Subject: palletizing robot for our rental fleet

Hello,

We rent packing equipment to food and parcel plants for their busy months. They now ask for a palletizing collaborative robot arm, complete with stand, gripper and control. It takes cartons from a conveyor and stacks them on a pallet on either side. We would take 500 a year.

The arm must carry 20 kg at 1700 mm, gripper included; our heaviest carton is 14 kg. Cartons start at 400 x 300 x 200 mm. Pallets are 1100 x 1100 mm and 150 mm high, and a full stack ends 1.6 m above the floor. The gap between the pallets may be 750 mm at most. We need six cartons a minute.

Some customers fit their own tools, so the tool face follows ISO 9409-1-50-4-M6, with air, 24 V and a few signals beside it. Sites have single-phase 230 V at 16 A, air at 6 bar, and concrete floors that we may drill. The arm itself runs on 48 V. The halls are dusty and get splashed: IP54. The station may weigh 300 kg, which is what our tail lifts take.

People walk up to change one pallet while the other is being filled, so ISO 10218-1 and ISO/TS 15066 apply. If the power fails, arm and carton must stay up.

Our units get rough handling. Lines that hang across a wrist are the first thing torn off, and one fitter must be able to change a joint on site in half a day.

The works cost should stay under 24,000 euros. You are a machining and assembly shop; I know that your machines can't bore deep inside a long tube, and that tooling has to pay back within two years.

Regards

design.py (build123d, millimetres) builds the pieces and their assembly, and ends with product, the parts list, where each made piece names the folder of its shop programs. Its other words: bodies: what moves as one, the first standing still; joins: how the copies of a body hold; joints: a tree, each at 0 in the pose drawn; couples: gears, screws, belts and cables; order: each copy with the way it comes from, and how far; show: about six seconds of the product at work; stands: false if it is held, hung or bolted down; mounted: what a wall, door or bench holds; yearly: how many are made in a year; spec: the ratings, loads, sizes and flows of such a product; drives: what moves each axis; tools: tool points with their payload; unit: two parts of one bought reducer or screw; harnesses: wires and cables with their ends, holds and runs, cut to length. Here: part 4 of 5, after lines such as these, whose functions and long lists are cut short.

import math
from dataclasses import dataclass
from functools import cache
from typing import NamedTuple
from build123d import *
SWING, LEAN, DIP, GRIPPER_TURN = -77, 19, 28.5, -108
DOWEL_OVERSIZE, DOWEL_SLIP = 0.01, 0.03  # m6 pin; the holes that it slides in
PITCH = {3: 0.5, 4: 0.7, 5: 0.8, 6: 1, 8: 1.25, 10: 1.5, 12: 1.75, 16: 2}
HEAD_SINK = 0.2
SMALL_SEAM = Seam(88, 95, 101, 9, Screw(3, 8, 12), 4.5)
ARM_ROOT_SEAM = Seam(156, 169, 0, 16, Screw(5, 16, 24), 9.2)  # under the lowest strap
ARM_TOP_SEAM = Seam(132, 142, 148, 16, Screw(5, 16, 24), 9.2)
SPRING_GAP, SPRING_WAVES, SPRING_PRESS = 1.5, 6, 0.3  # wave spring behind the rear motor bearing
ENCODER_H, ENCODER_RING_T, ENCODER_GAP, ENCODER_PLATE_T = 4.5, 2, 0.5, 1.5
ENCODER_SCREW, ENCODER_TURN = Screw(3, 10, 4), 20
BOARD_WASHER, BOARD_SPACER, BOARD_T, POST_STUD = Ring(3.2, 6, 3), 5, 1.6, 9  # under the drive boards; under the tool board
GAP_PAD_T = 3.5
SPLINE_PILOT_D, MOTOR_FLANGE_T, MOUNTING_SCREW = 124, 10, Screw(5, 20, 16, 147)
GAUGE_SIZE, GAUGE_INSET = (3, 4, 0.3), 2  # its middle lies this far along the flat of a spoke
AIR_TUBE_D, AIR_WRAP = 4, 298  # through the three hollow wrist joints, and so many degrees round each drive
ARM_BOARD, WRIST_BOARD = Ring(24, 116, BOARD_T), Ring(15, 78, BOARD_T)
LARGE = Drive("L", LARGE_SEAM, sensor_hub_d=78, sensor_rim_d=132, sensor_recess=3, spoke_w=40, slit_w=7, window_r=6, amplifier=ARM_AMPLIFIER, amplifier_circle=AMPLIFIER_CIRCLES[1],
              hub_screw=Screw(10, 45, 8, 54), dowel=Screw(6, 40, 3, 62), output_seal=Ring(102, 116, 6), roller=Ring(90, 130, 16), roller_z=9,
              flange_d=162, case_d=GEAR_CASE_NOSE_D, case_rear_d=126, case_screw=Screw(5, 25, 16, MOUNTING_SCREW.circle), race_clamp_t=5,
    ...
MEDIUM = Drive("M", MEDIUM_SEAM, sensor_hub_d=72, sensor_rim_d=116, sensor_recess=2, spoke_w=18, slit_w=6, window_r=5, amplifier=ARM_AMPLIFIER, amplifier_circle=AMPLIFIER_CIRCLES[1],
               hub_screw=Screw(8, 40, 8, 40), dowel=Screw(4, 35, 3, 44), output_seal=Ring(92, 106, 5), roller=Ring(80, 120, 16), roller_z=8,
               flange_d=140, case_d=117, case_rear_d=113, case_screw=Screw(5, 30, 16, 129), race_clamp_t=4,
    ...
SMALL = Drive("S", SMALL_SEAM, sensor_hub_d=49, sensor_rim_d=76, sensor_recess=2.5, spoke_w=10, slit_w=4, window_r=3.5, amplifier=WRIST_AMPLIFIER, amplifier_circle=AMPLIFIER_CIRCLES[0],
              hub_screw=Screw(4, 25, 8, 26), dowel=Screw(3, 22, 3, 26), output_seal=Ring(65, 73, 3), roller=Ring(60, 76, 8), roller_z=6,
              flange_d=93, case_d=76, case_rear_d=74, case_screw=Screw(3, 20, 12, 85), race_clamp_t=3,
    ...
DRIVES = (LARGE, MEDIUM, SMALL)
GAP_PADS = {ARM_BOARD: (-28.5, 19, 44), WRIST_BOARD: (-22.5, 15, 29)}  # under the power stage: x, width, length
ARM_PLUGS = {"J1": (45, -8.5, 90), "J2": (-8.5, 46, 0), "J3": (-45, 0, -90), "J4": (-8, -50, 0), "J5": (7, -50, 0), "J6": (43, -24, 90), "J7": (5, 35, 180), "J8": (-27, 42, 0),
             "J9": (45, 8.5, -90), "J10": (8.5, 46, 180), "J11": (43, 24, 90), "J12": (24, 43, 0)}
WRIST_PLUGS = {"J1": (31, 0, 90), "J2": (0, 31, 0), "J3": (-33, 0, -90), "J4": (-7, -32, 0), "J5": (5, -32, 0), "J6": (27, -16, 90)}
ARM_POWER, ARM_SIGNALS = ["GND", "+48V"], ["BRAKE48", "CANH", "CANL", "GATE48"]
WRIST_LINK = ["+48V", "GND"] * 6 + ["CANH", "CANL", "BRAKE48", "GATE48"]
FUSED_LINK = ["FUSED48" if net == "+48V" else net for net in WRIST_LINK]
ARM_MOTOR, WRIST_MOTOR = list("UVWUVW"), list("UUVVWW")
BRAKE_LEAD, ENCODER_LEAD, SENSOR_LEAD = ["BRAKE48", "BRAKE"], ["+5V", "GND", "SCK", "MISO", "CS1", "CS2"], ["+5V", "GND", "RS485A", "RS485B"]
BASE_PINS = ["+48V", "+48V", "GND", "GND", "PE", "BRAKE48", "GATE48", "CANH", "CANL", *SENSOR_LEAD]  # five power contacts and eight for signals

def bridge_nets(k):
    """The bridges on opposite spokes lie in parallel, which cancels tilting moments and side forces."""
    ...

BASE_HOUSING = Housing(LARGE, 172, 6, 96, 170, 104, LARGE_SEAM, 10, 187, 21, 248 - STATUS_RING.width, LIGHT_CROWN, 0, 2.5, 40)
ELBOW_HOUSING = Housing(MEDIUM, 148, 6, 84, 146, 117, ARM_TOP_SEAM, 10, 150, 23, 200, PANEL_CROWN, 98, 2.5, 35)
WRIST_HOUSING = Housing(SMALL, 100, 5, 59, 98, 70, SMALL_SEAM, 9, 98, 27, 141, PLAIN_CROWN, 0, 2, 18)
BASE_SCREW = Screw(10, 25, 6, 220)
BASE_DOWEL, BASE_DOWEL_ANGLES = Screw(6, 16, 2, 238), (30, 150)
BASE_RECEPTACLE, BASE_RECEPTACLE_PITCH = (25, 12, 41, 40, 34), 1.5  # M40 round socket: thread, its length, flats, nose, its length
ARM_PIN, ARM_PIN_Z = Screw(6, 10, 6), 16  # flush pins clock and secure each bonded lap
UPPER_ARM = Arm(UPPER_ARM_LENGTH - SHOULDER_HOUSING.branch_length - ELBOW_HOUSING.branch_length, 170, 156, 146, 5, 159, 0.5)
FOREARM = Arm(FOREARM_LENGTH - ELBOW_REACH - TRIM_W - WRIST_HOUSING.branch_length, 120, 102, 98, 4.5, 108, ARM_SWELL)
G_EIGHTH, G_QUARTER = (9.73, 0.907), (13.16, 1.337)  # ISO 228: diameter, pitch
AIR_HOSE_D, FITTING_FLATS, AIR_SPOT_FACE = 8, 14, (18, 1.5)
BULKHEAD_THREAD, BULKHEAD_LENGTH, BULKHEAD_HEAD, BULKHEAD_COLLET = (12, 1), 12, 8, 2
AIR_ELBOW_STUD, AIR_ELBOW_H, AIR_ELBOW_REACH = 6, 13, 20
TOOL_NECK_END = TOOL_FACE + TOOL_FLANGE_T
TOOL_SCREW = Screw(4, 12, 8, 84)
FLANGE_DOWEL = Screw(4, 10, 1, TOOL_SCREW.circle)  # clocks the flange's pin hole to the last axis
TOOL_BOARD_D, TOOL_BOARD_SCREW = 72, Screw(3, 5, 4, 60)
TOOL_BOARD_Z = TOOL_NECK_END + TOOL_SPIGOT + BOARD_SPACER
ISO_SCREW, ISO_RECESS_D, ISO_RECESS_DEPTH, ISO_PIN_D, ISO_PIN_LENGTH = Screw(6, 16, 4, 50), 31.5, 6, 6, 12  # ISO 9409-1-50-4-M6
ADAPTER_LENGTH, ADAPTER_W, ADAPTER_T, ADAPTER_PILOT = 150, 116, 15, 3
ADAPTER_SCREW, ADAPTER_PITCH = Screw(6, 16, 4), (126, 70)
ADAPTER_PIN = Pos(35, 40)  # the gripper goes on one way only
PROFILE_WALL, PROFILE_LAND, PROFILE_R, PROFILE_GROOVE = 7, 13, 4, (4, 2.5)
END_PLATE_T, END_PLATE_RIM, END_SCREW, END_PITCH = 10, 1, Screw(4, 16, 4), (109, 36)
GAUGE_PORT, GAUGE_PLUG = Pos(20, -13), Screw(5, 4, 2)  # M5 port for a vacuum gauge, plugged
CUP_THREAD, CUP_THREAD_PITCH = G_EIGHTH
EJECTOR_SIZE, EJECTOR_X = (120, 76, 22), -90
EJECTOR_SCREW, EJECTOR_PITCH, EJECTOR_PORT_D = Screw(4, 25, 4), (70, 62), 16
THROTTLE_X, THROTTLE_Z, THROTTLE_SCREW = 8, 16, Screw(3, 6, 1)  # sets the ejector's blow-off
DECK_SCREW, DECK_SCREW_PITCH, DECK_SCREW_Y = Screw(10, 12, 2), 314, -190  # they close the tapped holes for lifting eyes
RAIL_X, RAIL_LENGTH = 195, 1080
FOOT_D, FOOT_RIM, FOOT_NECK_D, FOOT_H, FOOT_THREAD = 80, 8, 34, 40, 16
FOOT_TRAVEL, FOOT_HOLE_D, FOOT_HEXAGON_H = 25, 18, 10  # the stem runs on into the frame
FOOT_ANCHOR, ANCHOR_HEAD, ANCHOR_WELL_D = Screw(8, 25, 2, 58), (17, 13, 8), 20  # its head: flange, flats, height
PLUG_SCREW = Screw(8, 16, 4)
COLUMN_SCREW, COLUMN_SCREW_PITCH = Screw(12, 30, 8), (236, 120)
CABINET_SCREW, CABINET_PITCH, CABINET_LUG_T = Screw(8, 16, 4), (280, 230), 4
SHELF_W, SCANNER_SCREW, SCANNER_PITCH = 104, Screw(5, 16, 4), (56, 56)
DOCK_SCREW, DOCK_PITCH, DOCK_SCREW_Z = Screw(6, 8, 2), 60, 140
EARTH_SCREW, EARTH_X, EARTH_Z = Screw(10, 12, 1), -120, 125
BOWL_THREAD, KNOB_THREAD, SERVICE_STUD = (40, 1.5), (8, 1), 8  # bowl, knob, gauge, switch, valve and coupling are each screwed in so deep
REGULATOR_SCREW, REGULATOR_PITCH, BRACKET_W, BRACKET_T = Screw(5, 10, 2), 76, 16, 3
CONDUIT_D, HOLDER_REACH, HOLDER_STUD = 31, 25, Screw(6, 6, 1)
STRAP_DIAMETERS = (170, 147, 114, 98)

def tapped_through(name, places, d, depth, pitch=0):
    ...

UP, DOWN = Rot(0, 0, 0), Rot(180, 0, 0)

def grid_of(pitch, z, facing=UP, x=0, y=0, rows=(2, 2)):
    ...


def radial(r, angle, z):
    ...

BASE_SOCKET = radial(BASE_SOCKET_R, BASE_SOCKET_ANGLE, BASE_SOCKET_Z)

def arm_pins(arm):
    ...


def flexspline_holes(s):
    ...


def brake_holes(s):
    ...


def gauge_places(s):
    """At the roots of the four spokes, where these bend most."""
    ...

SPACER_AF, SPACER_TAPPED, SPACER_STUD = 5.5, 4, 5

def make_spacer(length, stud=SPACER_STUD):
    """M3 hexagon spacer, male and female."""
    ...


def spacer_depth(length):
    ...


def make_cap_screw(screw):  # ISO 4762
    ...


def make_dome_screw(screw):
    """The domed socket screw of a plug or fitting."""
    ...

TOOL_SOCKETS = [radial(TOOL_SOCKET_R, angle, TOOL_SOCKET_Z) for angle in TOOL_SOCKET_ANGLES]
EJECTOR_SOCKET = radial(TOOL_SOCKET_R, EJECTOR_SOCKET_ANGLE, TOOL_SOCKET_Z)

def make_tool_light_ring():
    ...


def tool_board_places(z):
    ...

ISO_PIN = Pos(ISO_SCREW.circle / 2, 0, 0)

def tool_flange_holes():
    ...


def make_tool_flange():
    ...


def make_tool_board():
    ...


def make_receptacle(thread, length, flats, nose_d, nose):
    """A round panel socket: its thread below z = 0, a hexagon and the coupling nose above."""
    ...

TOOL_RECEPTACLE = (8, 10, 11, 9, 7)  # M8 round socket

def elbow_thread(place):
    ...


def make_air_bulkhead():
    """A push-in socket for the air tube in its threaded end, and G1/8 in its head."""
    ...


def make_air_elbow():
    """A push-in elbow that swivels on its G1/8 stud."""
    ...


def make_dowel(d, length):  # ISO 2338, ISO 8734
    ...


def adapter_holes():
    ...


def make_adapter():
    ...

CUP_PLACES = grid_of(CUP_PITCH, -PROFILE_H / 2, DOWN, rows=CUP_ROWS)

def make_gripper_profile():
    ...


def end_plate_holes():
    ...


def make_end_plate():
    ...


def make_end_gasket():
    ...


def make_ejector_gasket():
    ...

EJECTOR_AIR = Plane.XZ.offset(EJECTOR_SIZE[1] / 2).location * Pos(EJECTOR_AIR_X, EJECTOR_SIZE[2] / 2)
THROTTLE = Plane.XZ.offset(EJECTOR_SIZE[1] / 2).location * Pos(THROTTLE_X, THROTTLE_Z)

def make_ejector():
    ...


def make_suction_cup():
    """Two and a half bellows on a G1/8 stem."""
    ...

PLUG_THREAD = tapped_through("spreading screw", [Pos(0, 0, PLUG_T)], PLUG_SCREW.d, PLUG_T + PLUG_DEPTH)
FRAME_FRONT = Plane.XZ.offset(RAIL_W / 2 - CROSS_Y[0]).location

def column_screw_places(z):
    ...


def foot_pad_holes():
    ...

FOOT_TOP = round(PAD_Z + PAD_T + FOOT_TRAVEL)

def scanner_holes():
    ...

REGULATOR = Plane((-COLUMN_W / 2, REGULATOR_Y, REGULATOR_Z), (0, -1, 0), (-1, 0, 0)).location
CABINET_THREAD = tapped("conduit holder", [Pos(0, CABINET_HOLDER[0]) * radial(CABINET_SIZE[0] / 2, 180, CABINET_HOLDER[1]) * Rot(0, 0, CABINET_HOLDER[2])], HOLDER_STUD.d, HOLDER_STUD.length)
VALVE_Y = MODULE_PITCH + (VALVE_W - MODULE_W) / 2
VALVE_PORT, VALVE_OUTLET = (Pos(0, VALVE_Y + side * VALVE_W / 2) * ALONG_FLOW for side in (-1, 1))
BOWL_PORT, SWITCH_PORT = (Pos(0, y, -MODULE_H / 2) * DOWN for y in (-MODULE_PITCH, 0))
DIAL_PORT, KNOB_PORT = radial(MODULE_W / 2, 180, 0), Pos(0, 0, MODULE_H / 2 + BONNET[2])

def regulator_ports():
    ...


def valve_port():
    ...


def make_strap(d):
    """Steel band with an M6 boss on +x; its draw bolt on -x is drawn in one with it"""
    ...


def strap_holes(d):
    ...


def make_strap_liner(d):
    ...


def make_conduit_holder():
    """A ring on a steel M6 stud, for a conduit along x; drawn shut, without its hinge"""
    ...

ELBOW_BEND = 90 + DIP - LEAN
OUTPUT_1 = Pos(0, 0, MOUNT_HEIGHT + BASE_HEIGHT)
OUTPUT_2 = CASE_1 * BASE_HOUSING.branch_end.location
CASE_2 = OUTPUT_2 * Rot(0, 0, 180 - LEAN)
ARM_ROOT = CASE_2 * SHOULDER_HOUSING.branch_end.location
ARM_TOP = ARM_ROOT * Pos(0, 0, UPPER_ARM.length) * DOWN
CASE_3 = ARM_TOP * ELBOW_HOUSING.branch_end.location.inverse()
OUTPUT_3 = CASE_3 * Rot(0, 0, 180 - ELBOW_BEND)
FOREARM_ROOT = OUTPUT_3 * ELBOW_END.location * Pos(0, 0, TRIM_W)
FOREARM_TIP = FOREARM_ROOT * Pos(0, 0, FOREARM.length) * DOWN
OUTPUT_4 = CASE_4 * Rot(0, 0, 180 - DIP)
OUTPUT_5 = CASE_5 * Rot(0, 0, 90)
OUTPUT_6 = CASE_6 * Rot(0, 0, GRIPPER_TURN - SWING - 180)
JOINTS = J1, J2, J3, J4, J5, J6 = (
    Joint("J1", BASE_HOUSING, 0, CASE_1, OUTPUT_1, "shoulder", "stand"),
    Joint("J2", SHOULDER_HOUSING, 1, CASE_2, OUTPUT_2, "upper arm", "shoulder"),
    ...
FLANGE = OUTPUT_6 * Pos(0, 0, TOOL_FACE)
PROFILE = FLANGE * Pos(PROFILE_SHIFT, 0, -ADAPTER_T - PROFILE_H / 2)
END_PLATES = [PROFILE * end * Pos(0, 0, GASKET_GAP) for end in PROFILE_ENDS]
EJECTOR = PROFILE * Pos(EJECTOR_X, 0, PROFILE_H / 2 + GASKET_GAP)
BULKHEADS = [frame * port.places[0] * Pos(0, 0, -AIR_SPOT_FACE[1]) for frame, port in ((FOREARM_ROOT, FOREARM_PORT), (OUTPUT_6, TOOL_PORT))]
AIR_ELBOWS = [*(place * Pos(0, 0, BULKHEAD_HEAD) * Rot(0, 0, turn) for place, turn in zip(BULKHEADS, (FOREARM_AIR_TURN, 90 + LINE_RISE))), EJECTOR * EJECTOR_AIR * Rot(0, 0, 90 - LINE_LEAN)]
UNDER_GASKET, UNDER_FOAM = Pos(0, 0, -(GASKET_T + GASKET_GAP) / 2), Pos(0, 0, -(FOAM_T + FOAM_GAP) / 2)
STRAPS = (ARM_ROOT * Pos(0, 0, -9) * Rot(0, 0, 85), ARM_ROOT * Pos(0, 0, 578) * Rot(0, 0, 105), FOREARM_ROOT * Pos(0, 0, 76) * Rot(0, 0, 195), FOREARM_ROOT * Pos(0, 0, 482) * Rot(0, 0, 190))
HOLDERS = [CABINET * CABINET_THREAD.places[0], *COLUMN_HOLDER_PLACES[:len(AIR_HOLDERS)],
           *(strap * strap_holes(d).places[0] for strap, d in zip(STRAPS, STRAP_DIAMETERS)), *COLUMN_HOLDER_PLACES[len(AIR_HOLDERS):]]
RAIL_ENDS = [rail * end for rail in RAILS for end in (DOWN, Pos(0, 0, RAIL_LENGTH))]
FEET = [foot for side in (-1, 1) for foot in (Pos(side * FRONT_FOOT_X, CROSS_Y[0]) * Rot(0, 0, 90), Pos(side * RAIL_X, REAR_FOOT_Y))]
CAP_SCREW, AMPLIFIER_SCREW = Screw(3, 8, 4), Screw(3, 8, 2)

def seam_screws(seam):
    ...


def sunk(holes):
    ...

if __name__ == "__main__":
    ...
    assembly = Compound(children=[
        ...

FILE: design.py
        OUTPUT_6 * make_tool_light_ring(),  # Tool light ring-1
        OUTPUT_6 * make_tool_flange(),  # Tool flange-1
        OUTPUT_6 * Pos(FLANGE_DOWEL.circle / 2, 0, TOOL_NECK_END - FLANGE_DOWEL.length / 2) * make_dowel(FLANGE_DOWEL.d + DOWEL_OVERSIZE, FLANGE_DOWEL.length),  # Flange dowel-1
        *[OUTPUT_6 * place * make_cap_screw(TOOL_SCREW) for place in sunk(tool_flange_holes()[0])],  # Flange screw
        *[OUTPUT_6 * place * make_receptacle(*TOOL_RECEPTACLE) for place in TOOL_SOCKETS],  # Tool socket
        OUTPUT_6 * EJECTOR_SOCKET * make_receptacle(*TOOL_RECEPTACLE),  # Ejector socket-1
        *[place * make_air_bulkhead() for place in BULKHEADS],  # Air bulkhead
        *[place * make_air_elbow() for place in AIR_ELBOWS],  # Air elbow
        OUTPUT_6 * Pos(0, 0, TOOL_BOARD_Z) * make_tool_board(),  # Tool board-1
        *[OUTPUT_6 * place * make_spacer(BOARD_SPACER) for place in tool_board_places(TOOL_BOARD_Z - BOARD_SPACER)],  # Tool board spacer
        *[OUTPUT_6 * place * make_cap_screw(TOOL_BOARD_SCREW) for place in tool_board_places(TOOL_BOARD_Z + BOARD_T)],  # Tool board screw

        FLANGE * make_adapter(),  # Gripper adapter-1
        *[FLANGE * place * Pos(0, 0, -ISO_PIN_LENGTH / 2) * make_dowel(ISO_PIN_D, ISO_PIN_LENGTH) for place in (ISO_PIN, Pos(0, 0, -ADAPTER_T) * ADAPTER_PIN)],  # Tool dowel
        *[FLANGE * place * make_cap_screw(ISO_SCREW) for place in sunk(adapter_holes()[2])],  # Tool screw
        *[FLANGE * place * make_cap_screw(ADAPTER_SCREW) for place in sunk(adapter_holes()[0])],  # Adapter screw
        PROFILE * make_gripper_profile(),  # Gripper profile-1
        *[end * make_end_plate() for end in END_PLATES],  # End plate
        *[end * UNDER_GASKET * make_end_gasket() for end in END_PLATES],  # End gasket
        *[end * place * make_cap_screw(END_SCREW) for end in END_PLATES for place in sunk(end_plate_holes()[0])],  # End screw
        *[end * end_plate_holes()[1].places[0] * make_dome_screw(GAUGE_PLUG) for end in END_PLATES],  # Gauge port plug
        EJECTOR * make_ejector(),  # Ejector-1
        EJECTOR * THROTTLE * make_dome_screw(THROTTLE_SCREW),  # Ejector throttle-1
        EJECTOR * UNDER_GASKET * make_ejector_gasket(),  # Ejector gasket-1
        *[EJECTOR * place * make_cap_screw(EJECTOR_SCREW) for place in grid_of(EJECTOR_PITCH, EJECTOR_SIZE[2] - EJECTOR_SCREW.d - HEAD_SINK)],  # Ejector screw
        *[PROFILE * place * make_suction_cup() for place in CUP_PLACES],  # Suction cup

        STRAPS[0] * make_strap(STRAP_DIAMETERS[0]),  # Shoulder strap-1
        STRAPS[0] * make_strap_liner(STRAP_DIAMETERS[0]),  # Shoulder strap liner-1
        STRAPS[1] * make_strap(STRAP_DIAMETERS[1]),  # Upper arm strap-1
        STRAPS[1] * make_strap_liner(STRAP_DIAMETERS[1]),  # Upper arm strap liner-1
        STRAPS[2] * make_strap(STRAP_DIAMETERS[2]),  # Forearm strap-1
        STRAPS[2] * make_strap_liner(STRAP_DIAMETERS[2]),  # Forearm strap liner-1
        STRAPS[3] * make_strap(STRAP_DIAMETERS[3]),  # Wrist strap-1
        STRAPS[3] * make_strap_liner(STRAP_DIAMETERS[3]),  # Wrist strap liner-1
        *[place * make_conduit_holder() for place in HOLDERS],  # Conduit holder
    ])


# ================================================================ product
WHITE, GREY, BLACK, BLUE, GREEN_LIGHT = "#d9dbe0 paint", "#85889a plastic", "#17181a paint", "#1d2263 rubber", "#5cf0b0 plastic"
CONTROLLER = "robot controller cabinet with breaker, fused 48 V 2300 W supply, braking chopper, safety relay and emergency stop"
TEACH_PENDANT = "teach pendant 24 V 10 W with touch screen, emergency stop and three-position enabling switch"
VACUUM_EJECTOR = "multi-stage vacuum ejector with normally open 24 V supply valve, 24 V blow-off valve, check valve and vacuum switch"
FILTER_REGULATOR = "modular air filter and regulator G1/4, 10 bar, with wall bracket"
END_PLUG = "ribbed end plug for 2 x 4 in box section, with spreading screw"
AREA_SCANNER = "safety laser scanner 24 V 4 W, IP65"
STRAP_NAMES = ("Shoulder strap", "Upper arm strap", "Forearm strap", "Wrist strap")


def at(frame, x=0, y=0, z=0):
    return [round(v, 3) for v in (frame * Pos(x, y, z)).position]


def way(frame, x=0, y=0, z=0):
    return [round(v, 6) for v in (frame * Pos(x, y, z)).position - frame.position]


def copies(name, count, first=0):
    return [f"{name}-{first + k + 1}" for k in range(count)]


def part(j, name):
    """The copy in joint j of a piece that comes in the three sizes."""
    return f"{name} {j.drive.tag}-{j.number + 1}"


def parts(j, name, count):
    return copies(f"{name} {j.drive.tag}", count, j.number * count)


def shared(j, name, count=1):
    """The copies in joint j of a piece that all joints share."""
    return copies(name, count, JOINTS.index(j) * count)


def shell(j, name):
    return f"Wrist {name}-{j.number + 1}" if j.drive is SMALL else f"{j.name} {name}-1"


def board(j):
    return f"Wrist drive board-{j.number + 1}" if j.drive is SMALL else f"Arm drive board-{JOINTS.index(j) + 1}"


def amplifier(j):
    return f"Torque amplifier-{j.number + 1}" if j.drive is SMALL else f"Large torque amplifier-{JOINTS.index(j) + 1}"


def gap_pad(j):
    return board(j).replace("drive board", "gap pad")


def clip(j):
    return f"Large post clip-{j.number + 1}" if j.drive is LARGE else f"Small post clip-{JOINTS.index(j) - 1}"


def threads(*sets):
    return [{"male": False, "d": h.d, "pitch": h.pitch, "from": at(p), "to": at(p, z=-h.depth)} for h in sets for p in h.places]


def stud(d, pitch, length, place=UP):
    return [{"male": True, "d": d, "pitch": pitch, "from": at(place), "to": at(place, z=-length)}]


def made(material, finish, *names):
    return {name: {"folder": name.lower().replace(" ", "_"), "material": material, "finish": finish} for name in names}


def bought(name, material, finish, grams=None, **more):
    return {"bought": name, "material": material, "finish": finish, **({"grams": grams} if grams else {}), **more}


def cap_screw(screw, grade=""):
    return {"bought": f"ISO4762 M{screw.d}x{screw.length} {grade}".strip()}


def flat_screw(screw):
    return {"bought": f"ISO10642 M{screw.d}x{screw.length}"}


def hardened_dowel(pin):
    return bought(f"hardened dowel pin {pin.d} m6 x {pin.length}", "steel", "steel")


def spacer(length, stud_length=SPACER_STUD):
    female = tapped_through("", [Pos(0, 0, length)], 3, spacer_depth(length))
    return bought(f"hexagon spacer M3 x {length}, male-female, stud {stud_length}", "steel", "zinc steel", threads=stud(3, PITCH[3], stud_length) + threads(female))


# Grams of such units in the large, medium and small drive
GRAMS = {"Circular spline": (1080, 420, 95), "Flexspline": (400, 190, 48), "Wave generator": (820, 325, 72), "Output bearing inner ring": (230, 210, 26), "Output bearing outer ring": (520, 490, 64),
         "Motor bearing inner ring": (15, 12, 9), "Motor bearing outer ring": (25, 21, 15), "Tail bearing inner ring": (3, 2, 1.4), "Tail bearing outer ring": (4, 4, 2.2),
         "Stator": (2020, 880, 205), "Rotor": (700, 250, 68), "Brake": (920, 540, 165), "Brake disc": (95, 62, 28),
         "Encoder head": (20, 18, 11), "Motor encoder ring": (28, 25, 13), "Output encoder ring": (19, 22, 11)}


def drive_pieces(s):
    gear = f"strain wave gear set, cup type, size {s.gear_size}, {s.ratio}:1, hollow wave generator"
    roller = "crossed roller bearing {:g}x{:g}x{:g}".format(*s.roller)
    ball = "ball bearing {}-2RS {:g}x{:g}x{:g}".format(s.ball_name, *s.ball)
    tail = "ball bearing {}-2RS {:g}x{:g}x{:g}".format(s.tail_name, *s.tail)
    motor = f"frameless servo motor {s.stator.d} x {s.stator.width}, 48 V {s.watts} W"
    brake = f"spring-applied brake {s.brake_torque:g} N m, 48 V 10 W"
    encoder = f"dual absolute magnetic ring encoder, bore {s.ring_seat_d}, 5 V"
    units = {"Circular spline": (gear, "blackened steel"), "Flexspline": (gear, "steel"), "Wave generator": (gear, "steel"),
             "Output bearing inner ring": (roller, "steel"), "Output bearing outer ring": (roller, "steel"), "Motor bearing inner ring": (ball, "steel"), "Motor bearing outer ring": (ball, "steel"),
             "Tail bearing inner ring": (tail, "steel"), "Tail bearing outer ring": (tail, "steel"),
             "Stator": (motor, "copper"), "Rotor": (motor, "blackened steel"), "Brake": (brake, "zinc steel"), "Brake disc": (brake, "blackened steel"),
             "Encoder head": (encoder, "black plastic"), "Motor encoder ring": (encoder, "blackened steel"), "Output encoder ring": (encoder, "blackened steel")}
    pieces = {name: bought(unit, "FR4" if name == "Encoder head" else "steel", finish, GRAMS[name][DRIVES.index(s)]) for name, (unit, finish) in units.items()}
    pieces["Flexspline"]["threads"] = threads(flexspline_holes(s))
    pieces["Brake"]["threads"] = threads(brake_holes(s))
    pieces |= {"Output seal": bought("radial shaft seal {:g}x{:g}x{:g} NBR".format(*s.output_seal), "rubber NBR", "black rubber"),
               "Shaft seal": bought("radial shaft seal {:g}x{:g}x{:g} FKM".format(*s.shaft_seal), "rubber FKM", "black rubber"),
               "Tube seal": bought("radial shaft seal {:g}x{:g}x{:g} FKM".format(*s.tube_seal), "rubber FKM", "black rubber"),
               "Grommet": bought(f"slit cable grommet {s.tube_bore} x {s.bundle_d:g}", "rubber EPDM", "black rubber"),
               "Wave spring": bought(f"wave spring washer for bearing {s.ball.d}, {SPRING_WAVES} waves, {s.spring_t:g} thick, free height {s.spring_free:g}", "spring steel", "blackened steel", flexible=True),
               "Tail bush": bought(f"nylon cable bush, hole {s.board.bore}, bore {s.tube_bore - 1}", "PA6", "white plastic"),
               "Encoder shim": bought("precision shim ring {:g} x {:g} x {:g}".format(*s.shim), "steel", "steel"),
               "Hub dowel": hardened_dowel(s.dowel),
               "Hub screw": cap_screw(s.hub_screw, "12.9"), "Drive screw": cap_screw(s.case_screw, "12.9"), "Spline screw": cap_screw(s.spline_screw, "12.9"),
               "Brake screw": cap_screw(s.brake_screw), "Carrier screw": cap_screw(s.carrier_screw), "Seam screw": flat_screw(s.seam.screw)}
    sized = lambda *names: [f"{name} {s.tag}" for name in names]
    return {**dict(zip(sized(*pieces), pieces.values())),
            **made("aluminium 6061-T6", "aluminium", *sized("Drive case", "End shield", "Board carrier")),
            **made("alloy steel 42CrMo4", "blackened steel", *sized("Torque sensor")), **made("alloy steel 42CrMo4", "steel", *sized("Motor shaft", "Wire tube")),  # from quenched and tempered bar
            **made("steel C45", "blackened steel", *sized("Output hub", "Race clamp", "Clamp ring", "Rotor ring")),
            **made("PTFE", "white plastic", *sized("Slide ring")),
            **made("rubber EPDM", "#1b1b30 rubber" if s is MEDIUM else BLUE, *sized("Seam band"))}


PIECES = {
    **made("mild steel S235", BLACK, "Deck", "Rail", "Cross member", "Foot pad", "Column foot plate", "Column", "Gusset", "Column top plate", "Scanner shelf", "Front cross member", "Pallet guide"),
    **made("mild steel S235", "#8b8d90 paint", "Docking plate"),
    **made("aluminium A356", WHITE, "Base", "J1 housing", "J2 housing", "J3 housing", "Wrist housing", "Upper arm", "Elbow bend", "Forearm"),  # the foundry treats them to T6
    **made("PC-ABS", "#f1f1f3 plastic", "J1 cap", "J2 cap", "J3 cap"),
    **made("PC", "#f1f1f3 plastic", "J2 cap panel", "J3 cap panel"),
    **made("PC-ABS", GREY, "Wrist cap"),
    **made("foam", "#d9dbe0 rubber", "J1 cap gasket", "J2 cap gasket", "J3 cap gasket", "Wrist cap gasket"),  # closed-cell silicone
    **made("PC", GREEN_LIGHT, "Status light ring", "Tool light ring"),
    **made("aluminium 6061-T6", "aluminium", "Upper arm root ring", "Upper arm top ring", "Forearm end ring", "Tool body", "Tool flange", "Gripper adapter"),
    **made("aluminium 6063-T6", "aluminium", "Gripper profile"),
    **made("aluminium 6061-T6", "#1a2160 paint", "End plate"),
    **made("rubber EPDM", BLUE, "Upper arm band"),
    **made("rubber EPDM", "#1b1b30 rubber", "Trim ring"),
    **made("rubber NBR", "black rubber", "End gasket", "Ejector gasket"),
    **made("FR4", "green plastic", "Arm drive board", "Wrist drive board", "Large torque amplifier", "Torque amplifier", "Tool board"),
    **drive_pieces(LARGE), **drive_pieces(MEDIUM), **drive_pieces(SMALL),
    **made("aluminium 6061-T6", "aluminium", "Gear case L"), "Mounting screw L": cap_screw(MOUNTING_SCREW, "12.9"), "Encoder screw": flat_screw(ENCODER_SCREW),
    **{f"{name} gap pad": bought("thermal gap pad 6 W/mK, {:g} x {:g} x {:g}".format(*GAP_PADS[size][1:], GAP_PAD_T), "silicone", "#7fa6c9 rubber") for name, size in (("Arm", ARM_BOARD), ("Wrist", WRIST_BOARD))},
    "Levelling foot": bought(f"bolt-down levelling foot M{FOOT_THREAD}, bell {FOOT_D}, captive turning stem", "steel", "blackened steel", 950,
                             threads=[{"male": True, "d": FOOT_THREAD, "pitch": PITCH[FOOT_THREAD], "from": [0, 0, FOOT_H + FOOT_HEXAGON_H], "to": [0, 0, FOOT_TOP]}]),
    "Foot nut": {"bought": f"ISO4032 M{FOOT_THREAD}"},
    "Foot anchor": bought(f"concrete anchor {FOOT_ANCHOR.d} with hexagon flange head", "steel", "blackened steel"),
    "Rail plug": bought(END_PLUG, "HDPE", "black plastic", threads=threads(PLUG_THREAD)),
    "Rail plug spreader": bought(END_PLUG, "steel", "zinc steel", threads=stud(PLUG_SCREW.d, PITCH[PLUG_SCREW.d], PLUG_SCREW.length)),
    "Control cabinet": bought(CONTROLLER, "steel", "#6d7175 paint", 24000, threads=threads(CABINET_THREAD)), "Stop button": bought(CONTROLLER, "PA6", "#b3202c plastic", 40),
    "Teach pendant": bought(TEACH_PENDANT, "PC-ABS", "#2a2c30 plastic", 1200), "Pendant stop button": bought(TEACH_PENDANT, "PA6", "#b3202c plastic", 40),
    "Safety scanner": bought(AREA_SCANNER, "aluminium", "#d8c22a paint", 600, threads=threads(scanner_holes())), "Scanner hood": bought(AREA_SCANNER, "PC", "black plastic", 70),
    "Light strip": bought("self-adhesive LED strip, addressable RGB, 5 V 1.2 W, with leads", "PET", "white plastic", 6),
    "Filter regulator": bought(FILTER_REGULATOR, "aluminium", "#c3c5bd paint", 480, threads=threads(*regulator_ports())),
    "Regulator knob": bought(FILTER_REGULATOR, "acetal", "black plastic", 15, threads=stud(*KNOB_THREAD, SERVICE_STUD)),
    "Filter bowl": bought("air filter bowl with guard and drain cock", "PC", "#b4b7ae plastic", 90, threads=stud(*BOWL_THREAD, SERVICE_STUD)),
    "Pressure gauge": bought("pressure gauge 0 to 10 bar, G1/8 at its back", "steel", "#8b8d86 paint", 50, threads=stud(*G_EIGHTH, SERVICE_STUD)),
    "Pressure switch": bought("pressure switch 24 V 0.5 A, G1/8, with lead", "PA6", "black plastic", 20, threads=stud(*G_EIGHTH, SERVICE_STUD)),
    "Shut-off valve": bought("lockable 3/2 hand valve G1/4 with swivel nipple and silencer", "aluminium", "#dcdde0 paint", 190,
                             threads=stud(*G_QUARTER, SERVICE_STUD, Pos(0, -VALVE_Y) * VALVE_PORT) + threads(valve_port())),
    "Outlet coupling": bought(f"quick coupling G1/4 with union for {AIR_HOSE_D} mm hose", "brass", "#6f7370 paint", 130, threads=stud(*G_QUARTER, SERVICE_STUD)),
    "Air bulkhead": bought(f"push-in bulkhead fitting M12 x 1 for {AIR_TUBE_D} mm tube, G1/8 female", "brass", "chrome", threads=stud(*BULKHEAD_THREAD, BULKHEAD_LENGTH) + threads(elbow_thread(Pos(0, 0, BULKHEAD_HEAD)))),
    "Air elbow": bought(f"push-in swivel elbow G1/8 with captive seal, for {AIR_HOSE_D} mm hose", "brass", "#2a2c30 plastic", 12, threads=stud(*G_EIGHTH, AIR_ELBOW_STUD)),
    **{f"{name} post clip": bought(f"latching nylon cable clip {s.bundle_d} for hexagon spacers", "PA6", "white plastic") for name, s in (("Large", LARGE), ("Small", SMALL))},
    "Strain gauge": bought("foil strain gauge, full bridge 1000 ohm, with leads", "PET", "#c9862a plastic"),
    "Base socket": bought("M40 13-pin hybrid panel socket with leads, two crimped in each power contact, earth pin bonded to its shell, M25 thread", "brass", "chrome", 190, threads=stud(BASE_RECEPTACLE[0], BASE_RECEPTACLE_PITCH, BASE_RECEPTACLE[1])),
    "Tool socket": bought("M8 8-pin panel socket with leads", "brass", "chrome", 6, threads=stud(8, 1, TOOL_RECEPTACLE[1])),
    "Ejector socket": bought("M8 5-pin panel socket with leads", "brass", "chrome", 6, threads=stud(8, 1, TOOL_RECEPTACLE[1])),
    "Ejector": bought(VACUUM_EJECTOR, "aluminium", "#14173f paint", 420, threads=threads(elbow_thread(EJECTOR_AIR))), "Ejector throttle": bought(VACUUM_EJECTOR, "brass", "chrome"),
    "Gauge port plug": bought(f"blanking plug M{GAUGE_PLUG.d} with captive seal", "brass", "chrome", threads=stud(GAUGE_PLUG.d, PITCH[GAUGE_PLUG.d], GAUGE_PLUG.length)),
    "Suction cup": bought("bellows suction cup 36, 2.5 folds, G1/8 stem with flow restrictor", "TPU", "#0f7a3c plastic", 20, threads=stud(CUP_THREAD, CUP_THREAD_PITCH, PROFILE_WALL)),
    "Conduit holder": bought(f"hinged conduit clamp {CONDUIT_D} with M6 stud", "PA6", "black plastic", 18, threads=stud(HOLDER_STUD.d, PITCH[HOLDER_STUD.d], HOLDER_STUD.length)),
    **{name: bought(f"rubber-lined band clamp {d} with M6 boss", "stainless steel", "stainless steel", flexible=True, threads=threads(strap_holes(d))) for name, d in zip(STRAP_NAMES, STRAP_DIAMETERS)},
    **{f"{name} liner": bought(f"rubber-lined band clamp {d} with M6 boss", "rubber EPDM", "black rubber") for name, d in zip(STRAP_NAMES, STRAP_DIAMETERS)},
    "Board spacer": bought("self-retaining spacer washer {:g} x {:g} x {:g}".format(*BOARD_WASHER), "brass", "brass"), "Tool board spacer": spacer(BOARD_SPACER),
    "Cap post L": spacer(BASE_HOUSING.post_length, POST_STUD), "Cap post M": spacer(ELBOW_HOUSING.post_length, POST_STUD), "Cap post S": spacer(WRIST_HOUSING.post_length, POST_STUD),
    "Column screw": cap_screw(COLUMN_SCREW), "Cabinet screw": cap_screw(CABINET_SCREW), "Regulator screw": cap_screw(REGULATOR_SCREW), "Base bolt": cap_screw(BASE_SCREW),
    "Column washer": {"bought": f"ISO7089 M{COLUMN_SCREW.d}"}, "Base washer": {"bought": f"ISO7089 M{BASE_SCREW.d}"}, "Scanner screw": cap_screw(SCANNER_SCREW),
    "Deck screw": {**cap_screw(DECK_SCREW), "finish": "zinc steel"}, "Docking screw": cap_screw(DOCK_SCREW), "Earth screw": {**cap_screw(EARTH_SCREW), "finish": "zinc steel"}, "Earth washer": {"bought": f"ISO7089 M{EARTH_SCREW.d}"},
    "Base dowel": {"bought": "ISO2338 {}x{}".format(*BASE_DOWEL)}, "Arm pin": {"bought": "ISO2338 {}x{}".format(*ARM_PIN), "finish": WHITE},  # its end is touched in with the arm's paint
    "Upper arm screw": flat_screw(ARM_ROOT_SEAM.screw), "Forearm screw": flat_screw(SMALL_SEAM.screw),

    "Cap screw": {**cap_screw(CAP_SCREW), "finish": "stainless steel"},  # the kind with a captive seal under its head
    "Amplifier screw": cap_screw(AMPLIFIER_SCREW), "Amplifier washer": bought("self-retaining spacer washer 3.2 x 7 x 2.5", "PA6", "white plastic"),
    "Tool board screw": cap_screw(TOOL_BOARD_SCREW), "Flange screw": cap_screw(TOOL_SCREW), "Flange dowel": hardened_dowel(FLANGE_DOWEL),
    "Tool screw": cap_screw(ISO_SCREW), "Tool dowel": {"bought": f"ISO2338 {ISO_PIN_D}x{ISO_PIN_LENGTH}"}, "Adapter screw": cap_screw(ADAPTER_SCREW),
    "End screw": {**cap_screw(END_SCREW), "finish": "stainless steel"}, "Ejector screw": cap_screw(EJECTOR_SCREW),
}
PIECES["Foot pad"]["threads"] = threads(*foot_pad_holes())


# ---------------------------------------------------------------- what moves as one
def case_side(j):
    s = j.drive
    singles = ("Drive case", "Clamp ring", "Output seal", "Output bearing outer ring", "Circular spline", "Shaft seal", "Stator", "Wave spring", "End shield", "Brake", "Encoder head",
               "Board carrier", "Tail bearing outer ring", "Tail bush")
    return [shell(j, "housing"), shell(j, "cap"), shell(j, "cap gasket"), board(j), gap_pad(j), clip(j), *(part(j, name) for name in singles), *parts(j, "Motor bearing outer ring", 2), *parts(j, "Cap post", 4),
            *parts(j, "Drive screw", s.case_screw.count), *parts(j, "Spline screw", s.spline_screw.count), *parts(j, "Brake screw", s.brake_screw.count), *parts(j, "Carrier screw", s.carrier_screw.count),
            *shared(j, "Encoder screw", 4), *shared(j, "Board spacer", 4), *shared(j, "Cap screw", 4), *([part(j, "Gear case"), *parts(j, "Mounting screw", MOUNTING_SCREW.count)] if s.split else [])]


def output_side(j):
    s = j.drive
    singles = ("Torque sensor", "Output hub", "Race clamp", "Wire tube", "Flexspline", "Output bearing inner ring", "Tail bearing inner ring", "Encoder shim", "Output encoder ring", "Slide ring", "Seam band", "Grommet")
    return [*(part(j, name) for name in singles), *parts(j, "Hub screw", s.hub_screw.count), *parts(j, "Hub dowel", s.dowel.count), *parts(j, "Seam screw", s.seam.screw.count),
            *shared(j, "Strain gauge", 4), amplifier(j), *shared(j, "Amplifier washer", 2), *shared(j, "Amplifier screw", 2)]


def rotor_side(j):
    return [*(part(j, name) for name in ("Motor shaft", "Rotor", "Rotor ring", "Wave generator", "Brake disc", "Motor encoder ring", "Tube seal")), *parts(j, "Motor bearing inner ring", 2)]


def strap(k):
    return [f"{STRAP_NAMES[k]}-1", f"{STRAP_NAMES[k]} liner-1"]


def lap_pins(k):
    """The pins of a bonded lap, counted from the shoulder."""
    return copies("Arm pin", ARM_PIN.count, k * ARM_PIN.count)


ROOT_SCREWS, TOP_SCREWS = (copies("Upper arm screw", ARM_ROOT_SEAM.screw.count, k * ARM_ROOT_SEAM.screw.count) for k in (0, 1))
FOREARM_SCREWS = copies("Forearm screw", SMALL_SEAM.screw.count)
CROSS_NAMES = ["Front cross member-1", *copies("Cross member", 3)]
FOOT_ANCHORS = copies("Foot anchor", len(FEET) * FOOT_ANCHOR.count)
CUPS = copies("Suction cup", len(CUP_PLACES))
LINKS = {
    "stand": ["Deck-1", "Column-1", "Base-1"],
    "shoulder": ["Status light ring-1", "Light strip-1"],
    "upper arm": ["Upper arm-1", "Upper arm root ring-1", "Upper arm top ring-1", "Upper arm band-1", "J2 cap panel-1", "J3 cap panel-1", *ROOT_SCREWS, *TOP_SCREWS, *lap_pins(0), *lap_pins(1),
                  *strap(0), *strap(1), *copies("Conduit holder", 2, 3)],
    "forearm": ["Elbow bend-1", "Trim ring-1", "Forearm-1", "Forearm end ring-1", "Seam band S-4", "Air bulkhead-1", "Air elbow-1", *FOREARM_SCREWS, *lap_pins(2), *lap_pins(3), *strap(2), *strap(3), *copies("Conduit holder", 2, 5)],
    "wrist 1": [],
    "wrist 2": [],
    "tool": ["Tool body-1", "Tool light ring-1", "Tool flange-1", "Flange dowel-1", "Tool board-1", "Gripper adapter-1", "Tool dowel-1", "Tool dowel-2", "Gripper profile-1", "Ejector-1", "Ejector throttle-1", "Ejector gasket-1", *CUPS,
             "Ejector socket-1", "Air bulkhead-2", "Air elbow-2", "Air elbow-3",
             *(name for piece, count in (("Flange screw", 8), ("Tool socket", 2), ("Tool board spacer", 4), ("Tool board screw", 4), ("Tool screw", 4), ("Adapter screw", 4),
                                         ("End plate", 2), ("End gasket", 2), ("End screw", 8), ("Gauge port plug", 2), ("Ejector screw", 4)) for name in copies(piece, count))],
}
BODIES = {link: own + [name for j in JOINTS if j.case_link == link for name in case_side(j)] + [name for j in JOINTS if j.output_link == link for name in output_side(j)] for link, own in LINKS.items()}
BODIES |= {f"{j.name} rotor": rotor_side(j) for j in JOINTS}

# Each axis travels as far both ways from its zero, at which the arm stands straight up
ZEROS, TRAVELS = (-90 - SWING, LEAN, ELBOW_BEND, DIP, 90, SWING - GRIPPER_TURN), (360, 360, 165, 360, 360, 360)
RANGES = [(zero - travel, zero + travel) for zero, travel in zip(ZEROS, TRAVELS)]
SPEEDS = (120, 120, 150, 180, 180, 180)
AXES = [{"name": j.name, "type": "hinge", "on": inner, "moves": outer, "at": at(j.case, z=j.housing.branch_z), "axis": way(j.case, z=1), "range": list(span)}
        for j, inner, outer, span in zip(JOINTS, LINKS, list(LINKS)[1:], RANGES)]
ROTORS = [{"name": f"{j.name} rotor", "type": "hinge", "on": j.case_link, "moves": f"{j.name} rotor", "at": at(j.case, z=j.drive.floor_end), "axis": way(j.case, z=1)} for j in JOINTS]


# ---------------------------------------------------------------- joins and order of assembly
def drive_joins(j):
    case, shaft, tube, hub = (part(j, name) for name in ("Drive case", "Motor shaft", "Wire tube", "Output hub"))
    return [[part(j, "Stator"), case, "glue"], [part(j, "Rotor"), shaft, "glue"], [part(j, "Rotor ring"), shaft, "glue"], [tube, hub, "glue"],
            [gap_pad(j), part(j, "Board carrier"), "glue"],  # self-adhesive
            *([gauge, part(j, "Torque sensor"), "glue"] for gauge in shared(j, "Strain gauge", 4)),
            # Seals are sold oversize and drawn at their nominal size
            [part(j, "Shaft seal"), case, "press"], [part(j, "Output seal"), part(j, "Clamp ring"), "press"], [part(j, "Tube seal"), shaft, "press"],
            [clip(j), parts(j, "Cap post", 4)[0], "clamp"], [part(j, "Grommet"), tube, "press"], [part(j, "Tail bush"), board(j), "press"],
            [part(j, "Motor encoder ring"), shaft, "press"], [part(j, "Output encoder ring"), tube, "press"], *([name, hub, "press"] for name in parts(j, "Hub dowel", j.drive.dowel.count)),
            # The front motor bearing takes the wave generator's thrust and is set in a retaining compound that can be parted; the rear one slides under its wave spring
            [parts(j, "Motor bearing outer ring", 2)[0], case, "glue"],
            # Light k5 or M6 fits
            [part(j, "Output bearing inner ring"), hub, "press"], [part(j, "Tail bearing outer ring"), part(j, "Board carrier"), "press"],
            *([name, shaft, "press"] for name in parts(j, "Motor bearing inner ring", 2)),
            [part(j, "Wave generator"), shaft, "press"], [part(j, "Brake disc"), shaft, "press"]]  # of the brake disc only the hub is fast: the lining floats on it


JOINS = [
    *([name, "Deck-1", "weld"] for name in copies("Rail", 2) + CROSS_NAMES),  # MIG fillets, stitched
    *([name, rail, "weld"] for name in CROSS_NAMES for rail in copies("Rail", 2)),
    *([pad, f"Rail-{k // 2 + 1}", "weld"] for k, pad in enumerate(copies("Foot pad", 4))), *([f"Foot pad-{k}", CROSS_NAMES[0], "weld"] for k in (1, 3)),
    *([f"{name}-{k}", f"Rail-{k}", "weld"] for name in ("Scanner shelf", "Pallet guide") for k in (1, 2)),
    *([plug, f"Rail-{k // 2 + 1}", "press"] for k, plug in enumerate(copies("Rail plug", 4))),
    ["Column-1", "Column foot plate-1", "weld"], ["Column top plate-1", "Column-1", "weld"],
    *([name, other, "weld"] for name in copies("Gusset", 4) for other in ("Column-1", "Column foot plate-1")),
    ["Upper arm root ring-1", "Upper arm-1", "glue"], ["Upper arm top ring-1", "Upper arm-1", "glue"],  # structural epoxy, cured in a jig that holds the machined ends in line and sets the link's length
    ["Forearm-1", "Elbow bend-1", "glue"], ["Forearm end ring-1", "Forearm-1", "glue"],
    *([pin, tube, "glue"] for k, tube in enumerate(("Upper arm-1", "Upper arm-1", "Forearm-1", "Forearm-1")) for pin in lap_pins(k)),  # set in the wet epoxy
    ["Status light ring-1", "J1 cap-1", "glue"], ["Tool light ring-1", "Tool body-1", "glue"],  # clear silicone, which also seals the holes under them
    ["J2 cap panel-1", "J2 cap-1", "glue"], ["J3 cap panel-1", "J3 cap-1", "glue"], ["Light strip-1", "J1 cap-1", "glue"],  # self-adhesive
    *([pin, plate, "press"] for name, plate in (("Tool dowel", "Gripper adapter-1"), ("Base dowel", "Column top plate-1")) for pin in copies(name, 2)),  # m6 in reamed holes, drawn at nominal size
    ["Flange dowel-1", "Tool flange-1", "press"], ["Teach pendant-1", "Control cabinet-1", "rests"],
    *([strap(k)[1], link, "clamp"] for k, link in enumerate(("J2 housing-1", "Upper arm-1", "Forearm-1", "Forearm-1"))),
    *(join for j in JOINTS for join in drive_joins(j)),
]


def put(names, frame=UP, side=1, travel=320):
    """A step: the copies come along the frame's z, from that side."""
    return {"put": [names] if isinstance(names, str) else list(names), "from": way(frame, z=side), "travel": travel}


def group(name, first, *steps):
    return {"group": name, "steps": [{"put": [first]}, *steps]}


def build_joint(j):
    """Each bearing is pressed on by its inner ring beforehand. The shaft goes in on a mandrel through its bore, which keeps the magnets off the stator,
    and stands on its own rear end while the wave generator is pressed on. The torque sensor is wired, balanced and calibrated with its amplifier before it goes in."""
    s, p = j.drive, lambda name: part(j, name)
    front, rear = (lambda names: put(names, j.case, -1)), (lambda names: put(names, j.case))
    screws = lambda name, screw: parts(j, name, screw.count)
    bearings = list(zip(parts(j, "Motor bearing inner ring", 2), parts(j, "Motor bearing outer ring", 2)))
    if s.split:
        spline = [front(p("Gear case")), rear(screws("Spline screw", s.spline_screw))]
        housing = [front(shell(j, "housing")), front(screws("Mounting screw", MOUNTING_SCREW))]
    else:
        spline, housing = [front(screws("Spline screw", s.spline_screw))], [rear(shell(j, "housing"))]
    return group(j.name, p("Drive case"), rear(p("Stator")),
                 group(f"{j.name} shaft", p("Motor shaft"), rear(p("Rotor")), rear(p("Rotor ring")), rear(bearings[1]), front(bearings[0])), rear(f"@{j.name} shaft"),
                 rear(p("Wave spring")), rear(p("End shield")), front(p("Shaft seal")), front(p("Wave generator")), front(p("Tube seal")),
                 rear([p("Brake"), p("Brake disc")]), rear(screws("Brake screw", s.brake_screw)), rear(p("Motor encoder ring")),
                 front([p("Circular spline"), p("Flexspline")]), *spline,
                 group(f"{j.name} hub", p("Output hub"), rear([p("Output bearing inner ring"), p("Output bearing outer ring")]), rear(screws("Hub dowel", s.dowel)), rear(p("Race clamp")), front(p("Wire tube"))),
                 front(f"@{j.name} hub"), *housing,
                 group(f"{j.name} clamp", p("Clamp ring"), front(p("Output seal"))), front(f"@{j.name} clamp"), front(screws("Drive screw", s.case_screw)),
                 group(f"{j.name} sensor", p("Torque sensor"), *({"put": [name], "path": [way(j.output * place, z=2), way(j.output, z=-30)]} for name, place in zip(shared(j, "Strain gauge", 4), gauge_places(s))),
                       front(shared(j, "Amplifier washer", 2)), front(amplifier(j)), front(shared(j, "Amplifier screw", 2))),
                 front(f"@{j.name} sensor"), front(screws("Hub screw", s.hub_screw)),
                 rear(p("Encoder head")), rear(shared(j, "Encoder screw", 4)), rear(p("Encoder shim")), rear(p("Output encoder ring")),
                 group(f"{j.name} carrier", p("Board carrier"), front([p("Tail bearing inner ring"), p("Tail bearing outer ring")])), rear(f"@{j.name} carrier"), rear(screws("Carrier screw", s.carrier_screw)),
                 rear(gap_pad(j)), rear(shared(j, "Board spacer", 4)), rear(board(j)), rear(p("Tail bush")), rear(parts(j, "Cap post", 4)), rear(clip(j)),
                 front(p("Grommet")), front(p("Slide ring")))


def pin_laps(root, arm, first):
    return [put(name, root * place, travel=20) for name, place in zip(lap_pins(first) + lap_pins(first + 1), arm_pins(arm))]


def close_seam(frame, seam, screws, band=None):
    """Radial screws one by one."""
    return [put(name, frame * place, travel=20) for name, place in zip(screws, seam_screws(seam))] + ([{"put": [band], "in_place": "wound"}] if band else [])


def close_joint(j):
    return close_seam(j.output, j.drive.seam, parts(j, "Seam screw", j.drive.seam.screw.count), part(j, "Seam band"))


def anchor_way(foot):
    """Up out of its well, aside to the rail if the stem is in the way, and out at the nearer end of the frame."""
    x, y, _ = foot.position
    return [[0, 0, FOOT_H], *([[math.copysign(RAIL_X, x) - x, 0, 0]] if abs(x) < RAIL_X else []), [0, math.copysign(200, y), 0]]


def fit_cap(j):
    return [put(shell(j, "cap gasket"), j.case, travel=120), put("@lit cap" if j is J1 else shell(j, "cap"), j.case, travel=120), put(shared(j, "Cap screw", 4), j.case, travel=40)]


# Screws in the arm go in with medium thread locker, except through the caps. The bolted faces of each drive are bedded in
# anaerobic flange compound, which keeps the grease in and adds to their grip; neither is listed as a join
# Hub screws are tightened to 74, 37 and 5.4 N m; their friction then holds 1500, 720 and 138 N m. The pilots centre the stack, and the dowels only clock it.
ORDER = [
    {"put": ["Deck-1"]}, put(copies("Rail", 2), side=-1), put(CROSS_NAMES, side=-1), put(copies("Foot pad", 4), side=-1), put(copies("Scanner shelf", 2) + copies("Pallet guide", 2), side=-1),
    *(put([f"Rail plug-{k}", f"Rail plug spreader-{k}"], end, travel=40) for k, end in enumerate(RAIL_ENDS, 1)), put(copies("Deck screw", DECK_SCREW.count), travel=40),
    *(put([f"Safety scanner-{k}", f"Scanner hood-{k}"], Rot(0, turn, 0)) for k, turn in ((1, -90), (2, 90))), put(copies("Scanner screw", 8), side=-1, travel=40),
    *(put(names, FRAME_FRONT, travel=40) for names in ("Docking plate-1", copies("Docking screw", 2), "Earth washer-1", "Earth screw-1")),
    *(step for k in range(1, 5) for step in (group(f"foot {k}", f"Levelling foot-{k}", put(f"Foot nut-{k}")), put(f"@foot {k}", side=-1))),
    *({"put": copies("Foot anchor", FOOT_ANCHOR.count, k * FOOT_ANCHOR.count), "path": anchor_way(foot)} for k, foot in enumerate(FEET)),
    group("column", "Column foot plate-1", put("Column-1"), put(copies("Gusset", 4), travel=1100), put("Column top plate-1")), put("@column"),
    *({"put": [name], "path": [[0, 0, 120], at(place)]} for piece in ("Column washer", "Column screw") for name, place in zip(copies(piece, 8), column_screw_places(0))),
    put(copies("Base dowel", 2)), put("Base-1"), put(copies("Base washer", BASE_SCREW.count)), put(copies("Base bolt", BASE_SCREW.count)), put("Base socket-1", BASE_SOCKET),
    build_joint(J1), put("@J1", OUTPUT_1), *close_joint(J1),
    build_joint(J2), put("@J2", OUTPUT_2), *close_joint(J2),
    group("upper arm", "Upper arm-1", put("Upper arm root ring-1", ARM_ROOT, -1), put("Upper arm top ring-1", ARM_ROOT), *pin_laps(ARM_ROOT, UPPER_ARM, 0)), put("@upper arm", ARM_ROOT),
    *close_seam(ARM_ROOT, ARM_ROOT_SEAM, ROOT_SCREWS),
    build_joint(J3), put("@J3", ARM_ROOT), *close_seam(ARM_TOP, ARM_TOP_SEAM, TOP_SCREWS, "Upper arm band-1"),
    group("forearm", "Elbow bend-1", put("Trim ring-1", FOREARM_ROOT), put("Forearm-1", FOREARM_ROOT), put("Forearm end ring-1", FOREARM_ROOT), *pin_laps(FOREARM_ROOT, FOREARM, 2)),
    put("@forearm", OUTPUT_3, -1), *close_joint(J3),
    group("air inlet", "Air bulkhead-1", put("Air elbow-1", AIR_ELBOWS[0], travel=30)), put("@air inlet", BULKHEADS[0], travel=30),  # the air tube is pushed in on the bench and goes through the port first
    build_joint(J4), put("@J4", FOREARM_ROOT), *close_seam(FOREARM_TIP, SMALL_SEAM, FOREARM_SCREWS, "Seam band S-4"),
    build_joint(J5), put("@J5", OUTPUT_4, -1), *close_joint(J4),
    build_joint(J6), put("@J6", OUTPUT_5, -1), *close_joint(J5),
    put("Tool body-1", side=-1), *close_joint(J6), *(put(name, OUTPUT_6 * place, travel=30) for name, place in zip(copies("Tool socket", 2), TOOL_SOCKETS)),
    put("Ejector socket-1", OUTPUT_6 * EJECTOR_SOCKET, travel=30), put("Air bulkhead-2", BULKHEADS[1], travel=30), put("Tool light ring-1", side=-1),
    group("flange", "Tool flange-1", put("Flange dowel-1"), put(copies("Tool board spacer", 4)), put("Tool board-1"), put(copies("Tool board screw", 4))), put("@flange", side=-1), put(copies("Flange screw", 8), side=-1),
    group("lit cap", "J1 cap-1", put("Light strip-1"), put("Status light ring-1")), *(step for j in JOINTS for step in fit_cap(j)), put("J2 cap panel-1", CASE_2), put("J3 cap panel-1", CASE_3),
    group("adapter", "Gripper adapter-1", put("Tool dowel-1"), put("Tool dowel-2", side=-1)), put("@adapter", side=-1), put(copies("Tool screw", 4), side=-1),
    group("gripper", "Gripper profile-1",
          *(put(names, end) for k, end in enumerate(END_PLATES) for names in (f"End gasket-{k + 1}", f"End plate-{k + 1}", copies("End screw", 4, 4 * k), f"Gauge port plug-{k + 1}")),
          put(CUPS, side=-1), put("Ejector gasket-1"), put(["Ejector-1", "Ejector throttle-1"]), put(copies("Ejector screw", 4))),
    put("@gripper", side=-1), *({"put": [name], "path": [[0, 0, 30], way(FLANGE, y=6 * place.position.Y)]} for name, place in zip(copies("Adapter screw", 4), grid_of(ADAPTER_PITCH, 0))),
    *(put(name, place, travel=30) for name, place in zip(copies("Air elbow", 2, 1), AIR_ELBOWS[1:])),
    *({"put": strap(k), "in_place": "opened"} for k in range(4)),
    {"group": "service unit", "steps": [{"put": ["Filter regulator-1", "Regulator knob-1"]},
                                        *(put(f"{name}-1", place, travel=30) for name, place in (("Filter bowl", BOWL_PORT), ("Pressure gauge", DIAL_PORT), ("Pressure switch", SWITCH_PORT),
                                                                                                 ("Shut-off valve", VALVE_PORT), ("Outlet coupling", VALVE_OUTLET)))]},
    put("@service unit", REGULATOR), put(copies("Regulator screw", 2), REGULATOR),
    put(["Control cabinet-1", "Stop button-1"]), put(copies("Cabinet screw", 4), travel=40), put(["Teach pendant-1", "Pendant stop button-1"], travel=60),
    *(put(name, place, travel=40) for name, place in zip(copies("Conduit holder", len(HOLDERS)), HOLDERS)),
]

# ---------------------------------------------------------------- wiring
# Rails
#   48 V, 48 A (100 A for 2 s): from the cabinet by the arm cable to the base socket, then from board to board; the controller keeps the sum of the axes within it.
#     As far as the elbow it passes two XT60 at each plug, 24 A on each 30 A contact, with two 1.5 mm2 wires soldered in each cup.
#     The wrist's share passes a 15 A fuse on the elbow's board and six 3 A contacts a pole.
#   BRAKE48, fused 2 A, and GATE48, fused 1 A: the only supplies of the brake coils and of the gate drivers; each has its own contacts in the cabinet's safety relay.
#     They are the two channels of the safe stop: without either, every drive loses its torque and closes its brake. Each drive reads both back, and the controller
#     opens them in turn before every start, which shows a bridge to 48 V or between them.
#   earth: by the arm cable to the base socket's shell, which is screwed into the bare metal of the base
#   12 V 0.1 A (gate drivers) from GATE48; 5 V 0.5 A (encoder, torque amplifier, lights) and 3.3 V 0.1 A (logic) from 48 V: made on each drive board
#   24 V: made on the tool board for its two M8 tool sockets, each behind a 1.5 A fuse; the second fuse also feeds the ejector's two valves and vacuum switch, 0.3 A
#   24 V, 0.3 A each: from the cabinet to the air unit's pressure switch, and along the frame to the two safety scanners
#   air, 6 bar: from the service unit through the conduit to the forearm, inside the three wrist joints to the tool body, and on to the ejector, which gets about 4.5 bar at 100 l/min
# In each joint
#   motor: three half bridges, plug J3; brake: low-side switch and 75 V clamp, plug J4; both encoders: SPI, plug J5
#   strain gauges: soldered to the torque amplifier, which is read over RS-485 by the board that moves with it (the first by the cabinet)
# The stop buttons on cabinet and pendant, the pendant's enabling switch and the cell's own buttons, which have a socket on the cabinet, act on the safety relay.
# The drives ramp down. After 0.5 s the relay opens BRAKE48, and 50 ms later GATE48: all six brakes have closed before the motors lose their torque,
# whatever the firmware does. The cabinet's chopper lies on the arm's side of its contactors and holds the rail under 54 V.
COLOURS = {"+48V": "red", "+24VA": "red", "+24VB": "red", "+5V": "red", "+3V3": "red", "GND": "black", "BRAKE48": "orange", "GATE48": "violet", "CANH": "yellow", "CANL": "green",
           "RS485A": "white", "RS485B": "blue", "U": "brown", "V": "black", "W": "grey"}
SIGNAL_COLOURS = ("white", "brown", "green", "yellow", "grey", "pink", "blue")
PAIRS = ("CANH", "CANL", "RS485A", "RS485B")
CUP_WIRES = 2
ARM_AMPS, WRIST_AMPS, LINK_AMPS = 48, 15, {"BRAKE48": 1.25, "GATE48": 0.2, "CANH": 0.05, "CANL": 0.05}
MOTOR_WIRES = {LARGE: ("AWG12 PTFE", 2.9, 19), MEDIUM: ("AWG16 PTFE", 2, 10), SMALL: ("AWG22 PTFE", 1.2, 2.7)}  # two a phase: size, across, amps
# Cut lengths in the large, medium and small joint
LENGTHS = {"motor": (130, 116, 75), "brake": (66, 60, 54), "encoder": (62, 56, 46), "gauge": (25, 26, 20), "shaft": (325, 222, 183), "sensor": (95, 88, 72)}
# The plugs at a link's end: name, socket, cut length
SHAFT_PLUGS = {LARGE: (("", "J12", 25), (" A", "J2", 57), (" B", "J10", 41)), MEDIUM: (("", "J7", 46),), SMALL: (("", "J2", 28),)}
BRANCH_PLUGS = {LARGE: (("", "J11", 95), (" A", "J1", 105), (" B", "J9", 105)), MEDIUM: (("", "J11", 85), (" A", "J1", 100), (" B", "J9", 100)), SMALL: (("", "J1", 66),)}


def cut(run, s):
    return LENGTHS[run][DRIVES.index(s)]


def colour(net, k):
    return COLOURS.get(net, SIGNAL_COLOURS[k % len(SIGNAL_COLOURS)])


def wire_kind(size, net, k=0):
    return f"{size}{' twisted pair' * (net in PAIRS)} {colour(net, k)}"


def pin_to_pin(nets, a, b, size, amps, shift=0):
    return [[net, f"{a}.{k + 1}", f"{b}.{k + 1 + shift}", wire_kind(size, net, k), amps] for k, net in enumerate(nets)]


def link_wire(net, size="1.5 mm2", amps=ARM_AMPS / 2 / CUP_WIRES):
    """Size and amps of one wire of a link; all are of the fine-stranded grade that is made for torsion."""
    return wire_kind(f"{'AWG24' if net in LINK_AMPS else size} PTFE flex", net), LINK_AMPS.get(net, amps)


def wrist_link_wires(a, b, fused=False):
    return [[f"{FUSED_LINK[0]}>{net}" if fused and net == "+48V" else net, f"{a}.{k}", f"{b}.{k}", *link_wire(net, "AWG22", WRIST_AMPS / WRIST_LINK.count("+48V"))] for k, net in enumerate(WRIST_LINK, 1)]


# An arm link's wires: net, plug, pin
ARM_LINK = [(net, plug, k) for plug, nets, count in ((" A", ARM_POWER, CUP_WIRES), (" B", ARM_POWER, CUP_WIRES), ("", ARM_SIGNALS, 1)) for k, net in enumerate(nets, 1) for _ in range(count)]


def arm_link_wires(a, b):
    return [[net, f"{a}{plug}.{k}", f"{b}{plug}.{k}", *link_wire(net)] for net, plug, k in ARM_LINK]


def base_socket_wires():
    """Two leads leave each power contact."""
    first = len(BASE_PINS) - len(SENSOR_LEAD)
    return [*([net, f"socket.{BASE_PINS.index(net) + 1 + (plug == ' B')}", f"plug{plug}.{k}", *link_wire(net)] for net, plug, k in ARM_LINK),
            *([net, f"socket.{first + k}", f"plug.{len(ARM_SIGNALS) + k}", wire_kind("AWG28 PTFE", net), 0.05] for k, net in enumerate(SENSOR_LEAD, 1))]


def lead(copy, frame, pitch):
    """Wires that come with a unit leave it along the frame's z, side by side along its y."""
    return {"on": copy, "by": "lead", "at": at(frame), "out": way(frame, z=1), "row": way(frame, y=1), "pitch": pitch}


def over_the_edge(j, ref, clear, height):
    """From beside the board carrier round the board's edge to the top of a plug."""
    s = j.drive
    x, y, _ = (WRIST_PLUGS if s is SMALL else ARM_PLUGS)[ref]
    side, r, edge = j.case * Rot(0, 0, math.degrees(math.atan2(y, x))), math.hypot(x, y), s.board.d / 2 + clear
    return [at(side, max(edge, s.carrier_d / 2 + clear), 0, s.carrier_top), at(side, edge, 0, s.board_top + height), at(side, (edge + r) / 2, 0, s.board_top + height + (edge - r) / 2)]


def unit_leads(j):
    s, (size, across, amps) = j.drive, MOTOR_WIRES[j.drive]
    motor = radial(s.stator.d / 2 - 2, 180, s.stack_end + s.winding / 2 + 0.3)
    units = (("motor", "Stator", motor, across, "J3", WRIST_MOTOR if s is SMALL else ARM_MOTOR, size, amps,
              [at(j.case, -s.carrier_d / 2 - 2.2 * across, 0, s.brake_z), *over_the_edge(j, "J3", 3 if s is SMALL else 5, 9 if s is SMALL else 29)]),
             ("brake", "Brake", radial(s.brake_d / 2, -101, s.brake_z + 7), 1, "J4", BRAKE_LEAD, "AWG26 PTFE", 0.2, over_the_edge(j, "J4", 3, 9)),
             ("encoder", "Encoder head", radial(s.head_circle / 2 + 4, -85, s.brake_end + ENCODER_H - ENCODER_PLATE_T / 2), 0.8, "J5", ENCODER_LEAD, "AWG28 PTFE", 0.1, over_the_edge(j, "J5", 3, 8)))
    return [{"name": f"{j.name} {name}", "after": part(j, unit), "ends": {"unit": lead(part(j, unit), j.case * place, pitch), "drive": {"board": board(j), "ref": ref, "after": clip(j)}},
             "runs": [["unit", cut(name, s), *points, "drive"]], "wires": pin_to_pin(nets, "unit", "drive", wire, current)} for name, unit, place, pitch, ref, nets, wire, current, points in units]


def gauge_leads(j):
    """The large amplifier's pads lie over the sensor's windows and take the leads from that side."""
    pads = way(j.output, z=-1 if j.drive is SMALL else 1)
    return [{"name": f"{j.name} gauge {k + 1}", "after": amplifier(j),
             "ends": {"gauge": lead(gauge, j.output * place * Pos(0, 0, GAUGE_SIZE[2]) * Rot(0, 0, 90), 0.8), "pads": {"board": amplifier(j), "ref": f"J{k + 2}", "out": pads}},
             "runs": [["gauge", cut("gauge", j.drive), "pads"]], "wires": pin_to_pin(bridge_nets(k), "gauge", "pads", "AWG32 PTFE", 0.01)} for k, (gauge, place) in enumerate(zip(shared(j, "Strain gauge", 4), gauge_places(j.drive)))]
